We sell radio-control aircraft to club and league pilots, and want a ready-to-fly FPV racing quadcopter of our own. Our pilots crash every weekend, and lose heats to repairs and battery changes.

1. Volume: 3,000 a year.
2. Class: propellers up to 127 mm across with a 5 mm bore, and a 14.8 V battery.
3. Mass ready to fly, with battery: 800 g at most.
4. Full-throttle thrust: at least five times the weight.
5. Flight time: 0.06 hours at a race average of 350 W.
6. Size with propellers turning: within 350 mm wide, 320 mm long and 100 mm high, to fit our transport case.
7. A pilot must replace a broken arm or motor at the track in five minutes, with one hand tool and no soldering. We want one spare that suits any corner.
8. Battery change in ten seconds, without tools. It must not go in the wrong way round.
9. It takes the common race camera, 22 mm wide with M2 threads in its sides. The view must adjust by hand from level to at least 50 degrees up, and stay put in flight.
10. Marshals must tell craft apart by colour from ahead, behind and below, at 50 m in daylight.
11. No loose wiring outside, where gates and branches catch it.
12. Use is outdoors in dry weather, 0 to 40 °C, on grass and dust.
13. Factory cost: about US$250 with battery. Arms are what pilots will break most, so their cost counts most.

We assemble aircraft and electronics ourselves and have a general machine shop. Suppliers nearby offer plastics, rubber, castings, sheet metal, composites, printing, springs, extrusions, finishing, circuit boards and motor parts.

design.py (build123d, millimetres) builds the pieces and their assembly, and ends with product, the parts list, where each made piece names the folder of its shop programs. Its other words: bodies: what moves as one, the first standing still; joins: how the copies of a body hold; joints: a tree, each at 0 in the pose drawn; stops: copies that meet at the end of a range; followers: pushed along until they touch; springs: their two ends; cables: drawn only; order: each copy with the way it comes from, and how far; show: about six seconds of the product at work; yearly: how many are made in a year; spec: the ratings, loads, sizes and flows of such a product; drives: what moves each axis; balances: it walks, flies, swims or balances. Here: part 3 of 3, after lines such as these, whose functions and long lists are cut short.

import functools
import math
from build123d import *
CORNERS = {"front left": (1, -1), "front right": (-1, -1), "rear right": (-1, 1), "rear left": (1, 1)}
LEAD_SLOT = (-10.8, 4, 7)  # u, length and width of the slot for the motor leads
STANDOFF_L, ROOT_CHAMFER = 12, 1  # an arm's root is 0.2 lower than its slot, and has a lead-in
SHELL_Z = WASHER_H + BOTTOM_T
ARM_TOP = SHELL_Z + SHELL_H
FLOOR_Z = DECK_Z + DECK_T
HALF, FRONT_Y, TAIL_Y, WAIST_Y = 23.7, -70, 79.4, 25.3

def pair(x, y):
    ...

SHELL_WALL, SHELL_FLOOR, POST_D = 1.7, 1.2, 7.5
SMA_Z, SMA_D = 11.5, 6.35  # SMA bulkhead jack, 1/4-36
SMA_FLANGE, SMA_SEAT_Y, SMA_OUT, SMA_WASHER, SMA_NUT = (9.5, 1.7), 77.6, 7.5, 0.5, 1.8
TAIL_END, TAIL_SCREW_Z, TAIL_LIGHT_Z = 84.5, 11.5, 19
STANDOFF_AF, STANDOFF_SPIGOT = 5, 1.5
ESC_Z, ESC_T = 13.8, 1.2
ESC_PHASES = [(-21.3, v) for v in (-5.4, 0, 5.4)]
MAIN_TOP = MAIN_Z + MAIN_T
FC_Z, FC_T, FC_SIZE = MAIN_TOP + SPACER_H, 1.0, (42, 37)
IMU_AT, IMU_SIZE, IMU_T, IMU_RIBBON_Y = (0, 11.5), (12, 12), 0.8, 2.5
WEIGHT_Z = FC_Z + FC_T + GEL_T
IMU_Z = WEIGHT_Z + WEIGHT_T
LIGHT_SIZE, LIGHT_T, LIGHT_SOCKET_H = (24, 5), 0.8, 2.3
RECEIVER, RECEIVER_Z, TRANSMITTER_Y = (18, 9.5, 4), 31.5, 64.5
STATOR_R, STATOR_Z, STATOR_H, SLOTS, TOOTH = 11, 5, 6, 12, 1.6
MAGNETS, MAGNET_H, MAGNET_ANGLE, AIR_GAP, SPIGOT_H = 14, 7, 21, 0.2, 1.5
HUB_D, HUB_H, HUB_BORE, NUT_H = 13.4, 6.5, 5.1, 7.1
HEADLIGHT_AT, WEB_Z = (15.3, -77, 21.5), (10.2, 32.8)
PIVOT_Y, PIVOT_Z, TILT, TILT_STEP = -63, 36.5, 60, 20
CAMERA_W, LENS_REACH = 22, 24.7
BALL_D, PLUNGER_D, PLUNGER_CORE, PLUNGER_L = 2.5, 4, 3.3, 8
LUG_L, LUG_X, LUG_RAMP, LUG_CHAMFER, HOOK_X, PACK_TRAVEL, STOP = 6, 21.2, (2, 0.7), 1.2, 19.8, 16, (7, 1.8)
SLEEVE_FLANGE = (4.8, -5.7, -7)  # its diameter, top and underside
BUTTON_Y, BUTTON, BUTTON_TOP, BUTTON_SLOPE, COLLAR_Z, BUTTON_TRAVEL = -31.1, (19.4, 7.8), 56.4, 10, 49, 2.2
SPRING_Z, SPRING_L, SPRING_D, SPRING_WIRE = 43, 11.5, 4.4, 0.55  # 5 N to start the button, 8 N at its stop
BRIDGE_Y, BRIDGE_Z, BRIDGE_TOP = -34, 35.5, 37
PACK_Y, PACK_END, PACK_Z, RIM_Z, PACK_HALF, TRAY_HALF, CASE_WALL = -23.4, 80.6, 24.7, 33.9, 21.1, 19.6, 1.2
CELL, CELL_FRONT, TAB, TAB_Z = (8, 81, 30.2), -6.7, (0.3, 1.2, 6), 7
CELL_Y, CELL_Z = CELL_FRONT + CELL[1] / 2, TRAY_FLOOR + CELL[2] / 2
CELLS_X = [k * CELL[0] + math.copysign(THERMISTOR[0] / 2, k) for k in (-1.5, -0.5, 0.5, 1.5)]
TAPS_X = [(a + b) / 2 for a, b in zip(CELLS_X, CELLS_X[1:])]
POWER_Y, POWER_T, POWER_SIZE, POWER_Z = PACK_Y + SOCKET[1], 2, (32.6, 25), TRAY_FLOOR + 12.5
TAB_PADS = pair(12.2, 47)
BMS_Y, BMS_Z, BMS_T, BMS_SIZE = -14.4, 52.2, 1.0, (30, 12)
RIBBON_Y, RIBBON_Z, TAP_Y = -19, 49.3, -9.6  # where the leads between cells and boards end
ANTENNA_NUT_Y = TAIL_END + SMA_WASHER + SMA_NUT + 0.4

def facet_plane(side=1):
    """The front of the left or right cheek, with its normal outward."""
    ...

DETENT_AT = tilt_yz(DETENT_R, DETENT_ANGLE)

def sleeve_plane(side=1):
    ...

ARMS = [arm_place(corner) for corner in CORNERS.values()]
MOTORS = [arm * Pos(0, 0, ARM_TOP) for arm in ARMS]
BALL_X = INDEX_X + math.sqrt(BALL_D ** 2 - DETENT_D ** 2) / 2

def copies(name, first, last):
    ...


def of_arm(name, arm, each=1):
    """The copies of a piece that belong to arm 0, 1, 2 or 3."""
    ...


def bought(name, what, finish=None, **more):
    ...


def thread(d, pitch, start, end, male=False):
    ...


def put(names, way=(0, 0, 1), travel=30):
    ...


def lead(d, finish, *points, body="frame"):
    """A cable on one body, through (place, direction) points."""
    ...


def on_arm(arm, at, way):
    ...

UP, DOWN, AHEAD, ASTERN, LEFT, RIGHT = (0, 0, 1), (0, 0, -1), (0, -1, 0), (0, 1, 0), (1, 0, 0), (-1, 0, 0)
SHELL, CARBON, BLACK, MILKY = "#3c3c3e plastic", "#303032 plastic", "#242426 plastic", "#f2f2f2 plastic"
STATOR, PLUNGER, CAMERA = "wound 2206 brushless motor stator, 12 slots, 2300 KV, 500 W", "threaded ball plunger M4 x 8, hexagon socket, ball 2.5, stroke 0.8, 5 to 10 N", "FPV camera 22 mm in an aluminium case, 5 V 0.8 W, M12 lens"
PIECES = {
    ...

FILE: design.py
    **bought("Propeller nut", "DIN 6926 flanged nylon-insert lock nut M5, aluminium", "aluminium", material="aluminium", grams=0.7, threads=[thread(5, 0.8, (0, 0, 0), (0, 0, NUT_H - 0.4))]),
    **bought("Shaft washer", "ISO7089 M2.5", "brass"), **bought("Shaft screw", "ISO7380 M2.5x5", "blackened steel"), **bought("Motor screw", "ISO7380 M3x8", "blackened steel"),
    **bought("Short screw", "ISO7380 M3x6", "blackened steel"), **bought("Stack screw", "ISO7380 M3x16", "blackened steel"),
    **bought("Lower root screw", "ISO10642 M3x10", "blackened steel"), **bought("Upper root screw", "ISO10642 M3x14", "blackened steel"),
    **{k: v for name, length in (("Deck screw", 6), ("Post screw", 8))
       for k, v in bought(name, f"ultra-low head socket screw M3 x {length}, head 6 x 0.8, nylon locking patch", "blackened steel", material="steel", grams=0.5,
                          threads=[thread(3, 0.5, (0, 0, 0), (0, 0, -length), True)]).items()},
    **bought("Cap screw", "ISO4762 M2x8", "blackened steel"), **bought("Tail screw", "TAPPING 2.2x9.5", "blackened steel"), **bought("Stack nut", "ISO10511 M3"),
    **bought("Insert", "INSERT M3x4"), **bought("Nose insert", "INSERT M2x4"), **bought("Press nut", "CLINCH M3"),
    **bought("Limiter", "knurled compression limiter for M3, 4.5 x 3.2 x 2, aluminium", "aluminium", material="aluminium", grams=0.04),
    **bought("Cone washer", "countersunk cone washer M3, 9 x 2.8, anodised aluminium", "#38383a paint", material="aluminium", grams=0.3),
    **bought("Nose washer", "cone washer for M2 cap screws, anodised aluminium", "#38383a paint", material="aluminium", grams=0.25),
    **bought("Standoff", "hexagon standoff M3 x 12, 5 across flats, with a knurled press-in spigot, aluminium", "aluminium", material="aluminium", grams=0.5,
             threads=[thread(3, 0.5, (0, 0, 0), (0, 0, STANDOFF_L + STANDOFF_SPIGOT))]),
    **bought("Stack spacer", "nylon spacer 5.5 x 3.2 x 4", "black plastic", material="PA6", grams=0.1),
    **bought("Plunger sleeve", PLUNGER, "stainless steel", material="steel", grams=0.45, threads=[thread(PLUNGER_D, 0.7, (0, 0, 0), (0, 0, PLUNGER_L), True)]),
    **bought("Plunger ball", PLUNGER, "chrome", material="steel", grams=0.06),
    **bought("Camera", CAMERA, "#1c1c1e plastic", material="aluminium", grams=12, threads=[thread(2, 0.4, (s * CAMERA_W / 2, 0, 0), (s * (CAMERA_W / 2 - 5), 0, 0)) for s in (1, -1)]),
    **bought("Camera glass", CAMERA, "#3a4a52 plastic", material="glass", grams=0.1),
    **bought("Arm plug", "board connector, 2 power contacts 60 A and 4 signal contacts, plug", "yellow plastic", material="PA6", grams=1.8),
    **bought("Arm socket", "board connector, 2 power contacts 60 A and 4 signal contacts, socket", "yellow plastic", material="PA6", grams=2.2),
    **bought("Battery plug", "blade battery connector 120 A with 2 small blades, upright board plug", "black plastic", material="PA6", grams=14),
    **bought("Battery socket", "blade battery connector 120 A with 2 small blades, board socket", "black plastic", material="PA6", grams=5),
    **bought("Stack header", "pin header 2 x 7, 1.27 pitch, low, surface mount", "black plastic", material="PA6", grams=0.2),
    **bought("Stack socket", "pin socket 2 x 7, 1.27 pitch, low, surface mount", "black plastic", material="PA6", grams=0.3),
    **bought("Cell", "lithium polymer pouch cell 3.7 V 1.8 Ah 65C, in black wrap", BLACK, material="aluminium", grams=40),
    **bought("Thermistor", "thin film NTC thermistor 10k, 25 x 3.6 x 0.5", "#c8862a plastic", material="PET", grams=0.1),
    **bought("Radio receiver", "2.4 GHz serial radio receiver, 5 V 0.3 W", "#1d3f8a plastic", material="FR4", grams=2),
    **bought("Receiver antenna", "2.4 GHz whip antenna in a flanged sleeve", BLACK, material="TPE", grams=0.8),
    **bought("Video transmitter", "5.8 GHz video transmitter with overlay and SMA bulkhead jack, 7 to 24 V 3 W", "nickel", material="FR4", grams=9,
             threads=[thread(SMA_D, 0.706, (0, TAIL_END + SMA_OUT, SMA_Z), (0, TAIL_END - 2, SMA_Z), True)]),
    **bought("Jack washer", "toothed lock washer for an SMA jack, 10 x 6.5 x 0.5", "brass", material="brass", grams=0.15),
    **bought("Jack nut", "SMA bulkhead nut 1/4-36, 8 across flats", "brass", material="brass", grams=0.35, threads=[thread(SMA_D, 0.706, (0, 0, 0), (0, 0, SMA_NUT))]),
    **bought("Video antenna", "5.8 GHz circular polarised antenna, SMA", SHELL, material="ABS", grams=11, threads=[thread(SMA_D, 0.706, (0, ANTENNA_NUT_Y, SMA_Z), (0, TAIL_END + SMA_OUT, SMA_Z))]),
}

BODIES = {"frame": ["Bottom plate-1"],
          "camera": ["Camera-1", "Camera glass-1", *copies("Index plate", 1, 2), *copies("Pivot bush", 1, 2), *copies("Cap screw", 3, 4)],
          "left ball": ["Plunger ball-1"], "right ball": ["Plunger ball-2"], "button": ["Release button-1"],
          "battery": ["Battery top case-1", "Battery lower case-1", *copies("Cell", 1, 4), "Battery socket-1", "Battery power board-1", "Battery management board-1", *copies("Cell pad", 1, 4), "Thermistor-1",
                      "Power key-1", "Light guide-1"]}

# "press": inserts and limiters are knurled and heat-set; a standoff's spigot is knurled, and ties the arm plate to the cover
# "glue": tape under cells, radios, pads, film and sensor; silicone under boards and lenses; epoxy on stators, magnets and index plates; thread lock on the shaft screws
# The magnets' epoxy also bonds the flux ring to the cap's teeth, and each bell is then balanced with putty between the magnets
# "weld": ultrasonic, with an energy director on the lower case's rim that is not drawn
JOINS = [*[[name, "Lower shell-1", "press"] for name in copies("Insert", 1, 8)], *[[name, "Top plate-1", "press"] for name in copies("Press nut", 1, 6)],
         *[[name, "Camera bracket-1", "press"] for name in copies("Nose insert", 1, 2)],
         *[[name, "Nose canopy-1", "glue"] for name in ("Left headlight lens-1", "Right headlight lens-1", "Light board-1", "Light board-2")],
         ["Camera glass-1", "Camera-1", "glue"], *[[name, "Camera-1", "glue"] for name in copies("Index plate", 1, 2)], ["Tail lens-1", "Tail cover-1", "glue"], ["Light board-3", "Tail cover-1", "glue"], *[[name, "Deck-1", "press"] for name in copies("Receiver antenna", 1, 2)],
         *[[name, "Main board-1", "solder"] for name in ("Battery plug-1", "Stack header-1", *copies("Arm socket", 1, 4))], ["Stack socket-1", "Flight controller-1", "solder"],
         *[[name, other, "glue"] for name in copies("Gel pad", 1, 4) for other in ("Flight controller-1", "Sensor weight-1")], ["Inertial sensor board-1", "Sensor weight-1", "glue"],
         ["Radio receiver-1", "Camera bracket-1", "glue"], ["Video transmitter-1", "Lower shell-1", "glue"], ["Battery pad-1", "Deck-1", "glue"],
         ["Battery top case-1", "Battery lower case-1", "weld"], *[[name, "Battery lower case-1", "glue"] for name in copies("Cell", 1, 4)], ["Battery socket-1", "Battery power board-1", "solder"],
         ["Battery management board-1", "Battery top case-1", "glue"], ["Light guide-1", "Battery top case-1", "glue"], ["Thermistor-1", "Cell-2", "glue"],
         *[[f"Cell pad-{n}", f"Cell-{n}", "glue"] for n in range(1, 5)]]
JOINTS = [{"name": "camera tilt", "type": "hinge", "on": "frame", "moves": "camera", "at": [0, PIVOT_Y, PIVOT_Z], "axis": RIGHT, "range": [0, TILT], "holds_by": ["Plunger ball-1", "Index plate-1"]},
          *[{"name": f"{side} detent", "type": "slide", "on": "frame", "moves": f"{side} ball", "at": [s * BALL_X, *DETENT_AT], "axis": [s, 0, 0], "range": [0, 0.5]} for side, s in (("left", 1), ("right", -1))],
          {"name": "release", "type": "slide", "on": "frame", "moves": "button", "at": [0, BUTTON_Y, COLLAR_Z], "axis": DOWN, "range": [0, BUTTON_TRAVEL]},
          {"name": "battery slide", "type": "slide", "on": "frame", "moves": "battery", "at": [0, CELL_Y, PACK_Z], "axis": ASTERN, "range": [0, PACK_TRAVEL],
           "after": {"release": BUTTON_TRAVEL}, "lifts_off": True, "holds_by": ["Release button-1", "Battery top case-1"]}]  # hooks hold the pack down; it lifts out only at the rear end of this slide
DRIVES, ARM_GROUPS, ARM_STEPS, PHASE_LEADS = [], [], [], []

for k, (name, arm) in enumerate(zip(CORNERS, ARMS)):
    one = lambda piece: of_arm(piece, k)[0]
    propeller = f"{'CCW' if k % 2 else 'CW'} propeller-{k // 2 + 1}"
    magnets, outer, inner, standoffs = of_arm("Rotor magnet", k, MAGNETS), of_arm("Bearing outer ring", k, 2), of_arm("Bearing inner ring", k, 2), of_arm("Standoff", k, 2)
    limiters = of_arm("Limiter", k, 4)
    BODIES[f"{name} rotor"] = [*map(one, ("Bell cap", "Motor shaft", "Flux ring", "Bearing spacer", "Preload ring", "Shaft washer", "Shaft screw", "Propeller nut")), propeller, *magnets, *inner]
    JOINTS.append({"name": f"{name} rotor", "type": "hinge", "on": "frame", "moves": f"{name} rotor", "at": list(MOTORS[k].position), "axis": UP if k % 2 else DOWN})
    DRIVES.append({"joint": f"{name} rotor", "by": [one("Stator core"), one("Flux ring")], "rated": 0.125, "peak": 0.25, "speed": 204000})  # at 30 A, at 60 A, and unloaded
    JOINS += [*[[ring_, one("Motor base"), "press"] for ring_ in outer], [one("Stator core"), one("Motor base"), "glue"], [one("Motor shaft"), one("Bell cap"), "press"],
              [one("Flux ring"), one("Bell cap"), "press"], [one("Shaft screw"), one("Motor shaft"), "glue"], *[[m, one("Flux ring"), "glue"] for m in magnets], *[[s, one(other), "press"] for s in standoffs for other in ("Arm cover", "Arm plate")],
              [one("Arm diffuser"), one("Arm cover"), "glue"], [one("Speed controller"), one("Arm cover"), "glue"], [one("Arm plug"), one("Speed controller"), "solder"],
              [one("Thermal pad"), one("Speed controller"), "glue"], [one("Heat spreader"), one("Thermal pad"), "glue"], [one("Insulating film"), one("Arm plate"), "glue"],
              *[[s, one("Arm cover"), "press"] for s in limiters]]
    ARM_GROUPS += [
        {"group": f"{name} bell", "steps": [put(one("Bell cap")), put(one("Motor shaft"), DOWN), put(one("Flux ring"), DOWN), put(magnets, DOWN)]},
        {"group": f"{name} motor", "steps": [put(one("Motor base")), put([outer[0], inner[0]], DOWN), put(one("Bearing spacer")), put([outer[1], inner[1]]), put([one("Stator core"), one("Stator winding")]),
                                             put(f"@{name} bell"), put(one("Preload ring"), DOWN), put(one("Shaft washer"), DOWN), put(one("Shaft screw"), DOWN)]},
        {"group": f"{name} controller", "steps": [put(one("Speed controller")), put(one("Arm plug"), DOWN), put(one("Thermal pad"), DOWN), put(one("Heat spreader"), DOWN)]},
        {"group": f"{name} plate", "steps": [put(one("Arm plate")), put(one("Insulating film"), DOWN)]},
        {"group": f"{name} cover", "steps": [put(one("Arm cover")), put(one("Arm diffuser"), DOWN), put(standoffs + limiters)]},
        # The motor's leads pass through the plate and are soldered to the controller before the cover closes the arm.
        {"group": f"{name} arm", "steps": [put(f"@{name} plate"), put(f"@{name} motor"), put(f"@{name} controller", DOWN), put(f"@{name} cover", DOWN), put(of_arm("Motor screw", k, 4), DOWN)]}]
    ARM_STEPS.append(put(f"@{name} arm", on_arm(arm, (0, 0, 0), LEFT)[1], 40))
    PHASE_LEADS += [lead(1.8, "black rubber", on_arm(arm, (u, v, ESC_Z + ESC_T + 0.9), LEFT), on_arm(arm, (-14.5, 0.34 * v, 15.6), LEFT), on_arm(arm, (LEAD_SLOT[0] + 0.3, 0.34 * v, ARM_TOP), UP),
                         on_arm(arm, (-9.5, 0.34 * v, ARM_TOP + STATOR_Z - 1.6), (0.4, 0, 1))) for u, v in ESC_PHASES]

ORDER = [
    *ARM_GROUPS,
    {"group": "shell", "steps": [put("Lower shell-1"), put(copies("Insert", 1, 4)), put(copies("Insert", 5, 8), DOWN)]},
    {"group": "main board", "steps": [put("Main board-1"), put(["Battery plug-1", "Stack header-1", *copies("Arm socket", 1, 4)])]},
    {"group": "flight controller", "steps": [put("Flight controller-1"), put("Stack socket-1", DOWN), put(copies("Gel pad", 1, 4)), put("Sensor weight-1"), put("Inertial sensor board-1")]},
    {"group": "top plate", "steps": [put("Top plate-1"), put(copies("Press nut", 1, 6), DOWN)]},
    {"group": "bracket", "steps": [put("Camera bracket-1"), put("Nose insert-1", LEFT), put("Nose insert-2", RIGHT), put("Radio receiver-1", AHEAD, 45)]},
    {"group": "deck", "steps": [put("Deck-1"), put("Battery pad-1"), *[put(f"Receiver antenna-{n}", -sleeve_plane(side).z_dir, 70) for n, side in ((1, 1), (2, -1))]]},
    {"group": "camera", "steps": [put(["Camera-1", "Camera glass-1"]), put("Index plate-1", LEFT), put("Index plate-2", RIGHT)]},
    {"group": "nose", "steps": [put("Nose canopy-1"), put("Left headlight lens-1", facet_plane(1).z_dir), put("Right headlight lens-1", facet_plane(-1).z_dir), put(copies("Light board", 1, 2), ASTERN, 60)]},
    {"group": "tail", "steps": [put("Tail cover-1"), put("Tail lens-1", ASTERN), put("Light board-3", AHEAD)]},
    {"group": "power board", "steps": [put("Battery power board-1"), put("Battery socket-1", AHEAD)]},
    {"group": "battery lid", "steps": [put("Battery top case-1"), put(["Power key-1", "Light guide-1"], DOWN, 40), put("Battery management board-1", DOWN, 40)]},
    {"group": "cells", "steps": [put("Cell-1"), *[put(name, LEFT) for name in ("Cell-2", "Thermistor-1", "Cell-3", "Cell-4")], put(copies("Cell pad", 1, 4), AHEAD)]},
    {"group": "battery", "steps": [put("Battery lower case-1"), put("@cells", UP, 40), put("@power board"), put("@battery lid", UP, 40)]},
    put("Bottom plate-1"), put("@shell"), put(copies("Short screw", 1, 4), DOWN), put("@main board"), put(copies("Stack screw", 1, 4), DOWN), put(copies("Stack spacer", 1, 4)),
    {"put": ["@flight controller"], "path": [[0, 0, 7], [0, 3, 0], [0, 0, 25]]}, put(copies("Stack nut", 1, 4)), put("Video transmitter-1"),
    # Every lead has a plug at each end. All six go into the main board now, while it lies open; their free ends are laid out through the wire window and the tail notch.
    put("@top plate"), put("@bracket"), put([*copies("Post screw", 1, 2), *copies("Deck screw", 1, 2)]),
    put("Button spring-1"), put("Release button-1"), put("@deck", UP, 50), put([*copies("Post screw", 3, 4), *copies("Deck screw", 3, 6)]),
    # The receiver faces the deck's open front: both antennas are plugged into it from there, before the camera goes in with its lead.
    put("@camera"),
    *[step for n, way in ((1, LEFT), (2, RIGHT)) for step in (put(f"Pivot bush-{n}", way), put([f"Plunger sleeve-{n}", f"Plunger ball-{n}"], way), put(f"Cap screw-{n + 2}", way))],
    # The light leads are plugged into the backs of their boards with nose and tail in the hand.
    put("@nose", AHEAD, 60), put("Nose washer-1", LEFT), put("Cap screw-1", LEFT), put("Nose washer-2", RIGHT), put("Cap screw-2", RIGHT),
    put("@tail", ASTERN), put(copies("Tail screw", 1, 2), ASTERN), put("Jack washer-1", ASTERN), put("Jack nut-1", ASTERN), put("Video antenna-1", ASTERN),
    *ARM_STEPS, put(copies("Cone washer", 1, 8)), put(copies("Upper root screw", 1, 8)), put(copies("Cone washer", 9, 16), DOWN), put(copies("Lower root screw", 1, 8), DOWN),
    # The battery is in for the check of the motors' directions, and out again before the propellers go on.
    put([*copies("CW propeller", 1, 2), *copies("CCW propeller", 1, 2)]), put(copies("Propeller nut", 1, 4)),
    {"put": ["@battery"], "path": [[0, PACK_TRAVEL, 0], [0, 0, 45]], "aside": {"Release button-1": [0, 0, -BUTTON_TRAVEL]}},
]

# Sockets on the main board
CAMERA_JACK, RECEIVER_JACK, HEADLIGHT_JACKS, VIDEO_JACK, TAIL_JACK, JACK_TOP = (0, -45.5), (0, -39), pair(7.5, -39), (4, 45.5), (-4.5, 45.5), MAIN_TOP + 4.3
RECEIVER_FACE, TAB_Y = BRIDGE_Y - RECEIVER[2], CELL_FRONT - TAB[1]

# Supply rails and what hangs on them:
#   VBAT 14.8 V, 120 A, 180 A in bursts: cells, straps, battery power board (two 100 A fuses, shunt, switch), blade connector, main board, four arm connectors, speed controllers,
#     three 20 AWG leads to each stator. A controller gives 30 A, and 60 A for five seconds; its shunt cuts the pulses above that, as when a propeller is blocked.
#     It sends its current back on the throttle line, and the flight controller holds the sum of the four to the pack's rating.
#   VIDEO 14.8 V, 0.3 A: LC filter on the main board, lead to the video transmitter.
#   5 V, 2 A: converter on the main board; leads to camera, receiver and three light boards; header to the flight controller. Each speed controller makes its own 10, 5 and 3.3 V.
#     Headlights, tail light and arm lights have a data line each.
#   3.3 V, 0.15 A: regulator on the flight controller; ribbon to the inertial sensor.
#   The power key on the battery wakes its monitor, and closes or opens the pack's switch, which cuts all drives. The monitor's bus stays inside the pack,
#     which reports to the flight controller through an optocoupler and one small blade. The other small blade is the charger's minus, 2 A, with a switch of its own.
# Each lead of several cores but the receiver's is one strand here, without its service loop; ribbons and the 6 mm cell straps are given by their thickness
CABLES = [
    *PHASE_LEADS,
    {"d": 1.6, "finish": "black rubber", "through": [["camera", [0, PIVOT_Y + 7, PIVOT_Z + 5], list(ASTERN)], ["frame", [0, -44, 27], list(DOWN)], ["frame", [*CAMERA_JACK, JACK_TOP], list(DOWN)]]},
    *[lead(1.2, "red rubber", ((s * HEADLIGHT_AT[0], HEADLIGHT_AT[1] + LIGHT_SOCKET_H, HEADLIGHT_AT[2]), (0, 1, 1)), ((s * 16.5, -69, 27.5), ASTERN), ((s * 16.5, -47.5, 27.5), ASTERN), ((s * 11, -42.5, 27.5), (-s, 0, 0)),
           ((s * 6, -42, 22), DOWN), ((*jack, JACK_TOP), DOWN)) for s, jack in zip((1, -1), HEADLIGHT_JACKS)],
    *[lead(0.8, "grey rubber", (sleeve_plane(s).offset(SLEEVE_FLANGE[2]).origin, -sleeve_plane(s).z_dir), ((s * 14, -38.5, 39), (-0.7 * s, -0.5, -0.5)), ((s * 7, -42, 34), (-s, 0, -0.3)),
           ((s * 4, RECEIVER_FACE, RECEIVER_Z + 1), ASTERN)) for s in (1, -1)],
    *[lead(0.8, f"{colour} rubber", ((x, RECEIVER_JACK[1], JACK_TOP), UP), ((x, RECEIVER_FACE + 0.6, FLOOR_Z), UP), ((x, RECEIVER_FACE + 1, RECEIVER_Z - 4), UP))
      for x, colour in ((-1, "red"), (0, "black"), (1, "white"))],
    lead(1.4, "red rubber", ((*VIDEO_JACK, JACK_TOP), UP), ((4, 51, JACK_TOP + 4.6), ASTERN), ((4, 57.5, SHELL_Z + SHELL_FLOOR + 5), DOWN)),
    lead(1.2, "red rubber", ((*TAIL_JACK, JACK_TOP), UP), ((-4.5, 50.5, 17.8), ASTERN), ((0, 72, 18.2), ASTERN), ((0, TAIL_Y + 0.4 - LIGHT_SOCKET_H, TAIL_LIGHT_Z), ASTERN)),
    lead(0.2, "#c8862a plastic", ((0, IMU_AT[1] - 5, IMU_Z + IMU_T + 0.1), AHEAD), ((0, IMU_RIBBON_Y + 1.2, WEIGHT_Z + 1), DOWN), ((0, IMU_RIBBON_Y, FC_Z + FC_T + 0.1), AHEAD)),
    *[lead(0.6, "copper", ((x, TAB_Y, z), AHEAD), ((x, POWER_Y + POWER_T, z), AHEAD), body="battery") for x, z in TAB_PADS],
    *[lead(0.6, "copper", ((CELLS_X[n] + TAB[0] / 2, TAB_Y + 0.6, CELL_Z + z), LEFT), ((CELLS_X[n + 1] - TAB[0] / 2, TAB_Y + 0.6, CELL_Z + z), LEFT), body="battery") for n, z in enumerate((-TAB_Z, TAB_Z, -TAB_Z))],
    *[lead(0.5, "white rubber", ((x, TAB_Y + 0.5, CELL_Z + z), (0, -0.5, 1)), ((x, TAB_Y - 0.6, CELL_Z + z + 2), UP), ((x, TAP_Y + 0.4, BMS_Z), (0, -0.5, 1)), body="battery") for x, z in zip(TAPS_X, (-TAB_Z, TAB_Z, -TAB_Z))],
    *[lead(0.3, "tin", ((0, CELL_FRONT, BMS_Z + BMS_T + rise), AHEAD), ((x, TAP_Y + 0.4, BMS_Z + BMS_T + 0.15), AHEAD), body="battery") for x, rise in ((-0.6, 0.3), (0.6, 0.8))],
    lead(0.3, "#c8862a plastic", ((0, POWER_Y - 0.2, RIBBON_Z), UP), ((0, POWER_Y - 0.2, RIBBON_Z + 0.8), UP), ((0, RIBBON_Y, BMS_Z - 0.2), AHEAD), body="battery"),
]

product = {
    "name": "FPV racing quadcopter",
    "yearly": 3000,
    "pieces": PIECES,
    "bodies": BODIES,
    "joins": JOINS,
    "joints": JOINTS,
    "drives": DRIVES,
    "balances": True,
    "stops": [{"joint": "camera tilt", "at": at, "between": ["Index plate-1", "Camera bracket-1"]} for at in (0, TILT)]
    + [{"joint": "release", "at": 0, "between": ["Release button-1", "Deck-1"]}, {"joint": "release", "at": BUTTON_TRAVEL, "between": ["Release button-1", "Camera bracket-1"]},
       *[{"joint": "battery slide", "at": at, "between": ["Battery lower case-1", "Deck-1"]} for at in (0, PACK_TRAVEL)]],
    "followers": [{"joint": f"{side} detent", "between": [f"Plunger ball-{n}", f"Index plate-{n}"], "toward": -1} for n, side in ((1, "left"), (2, "right"))],
    "springs": [{"copy": "Button spring-1", "from": ["frame", [0, BUTTON_Y, SPRING_Z]], "to": ["button", [0, BUTTON_Y, SPRING_Z + SPRING_L]]}],
    "cables": CABLES,
    "order": ORDER,
    "show": [{"move": {"camera tilt": 40}, "seconds": 1}, {"light": True, "seconds": 0.5},
             {"move": {f"{name} rotor": 2880 for name in CORNERS}, "seconds": 4, "steady": True}, {"move": {"camera tilt": 0}, "seconds": 1}],
    "spec": {"grams": 692, "volts": 14.8, "watts": 350, "run_hours": 0.06},
}
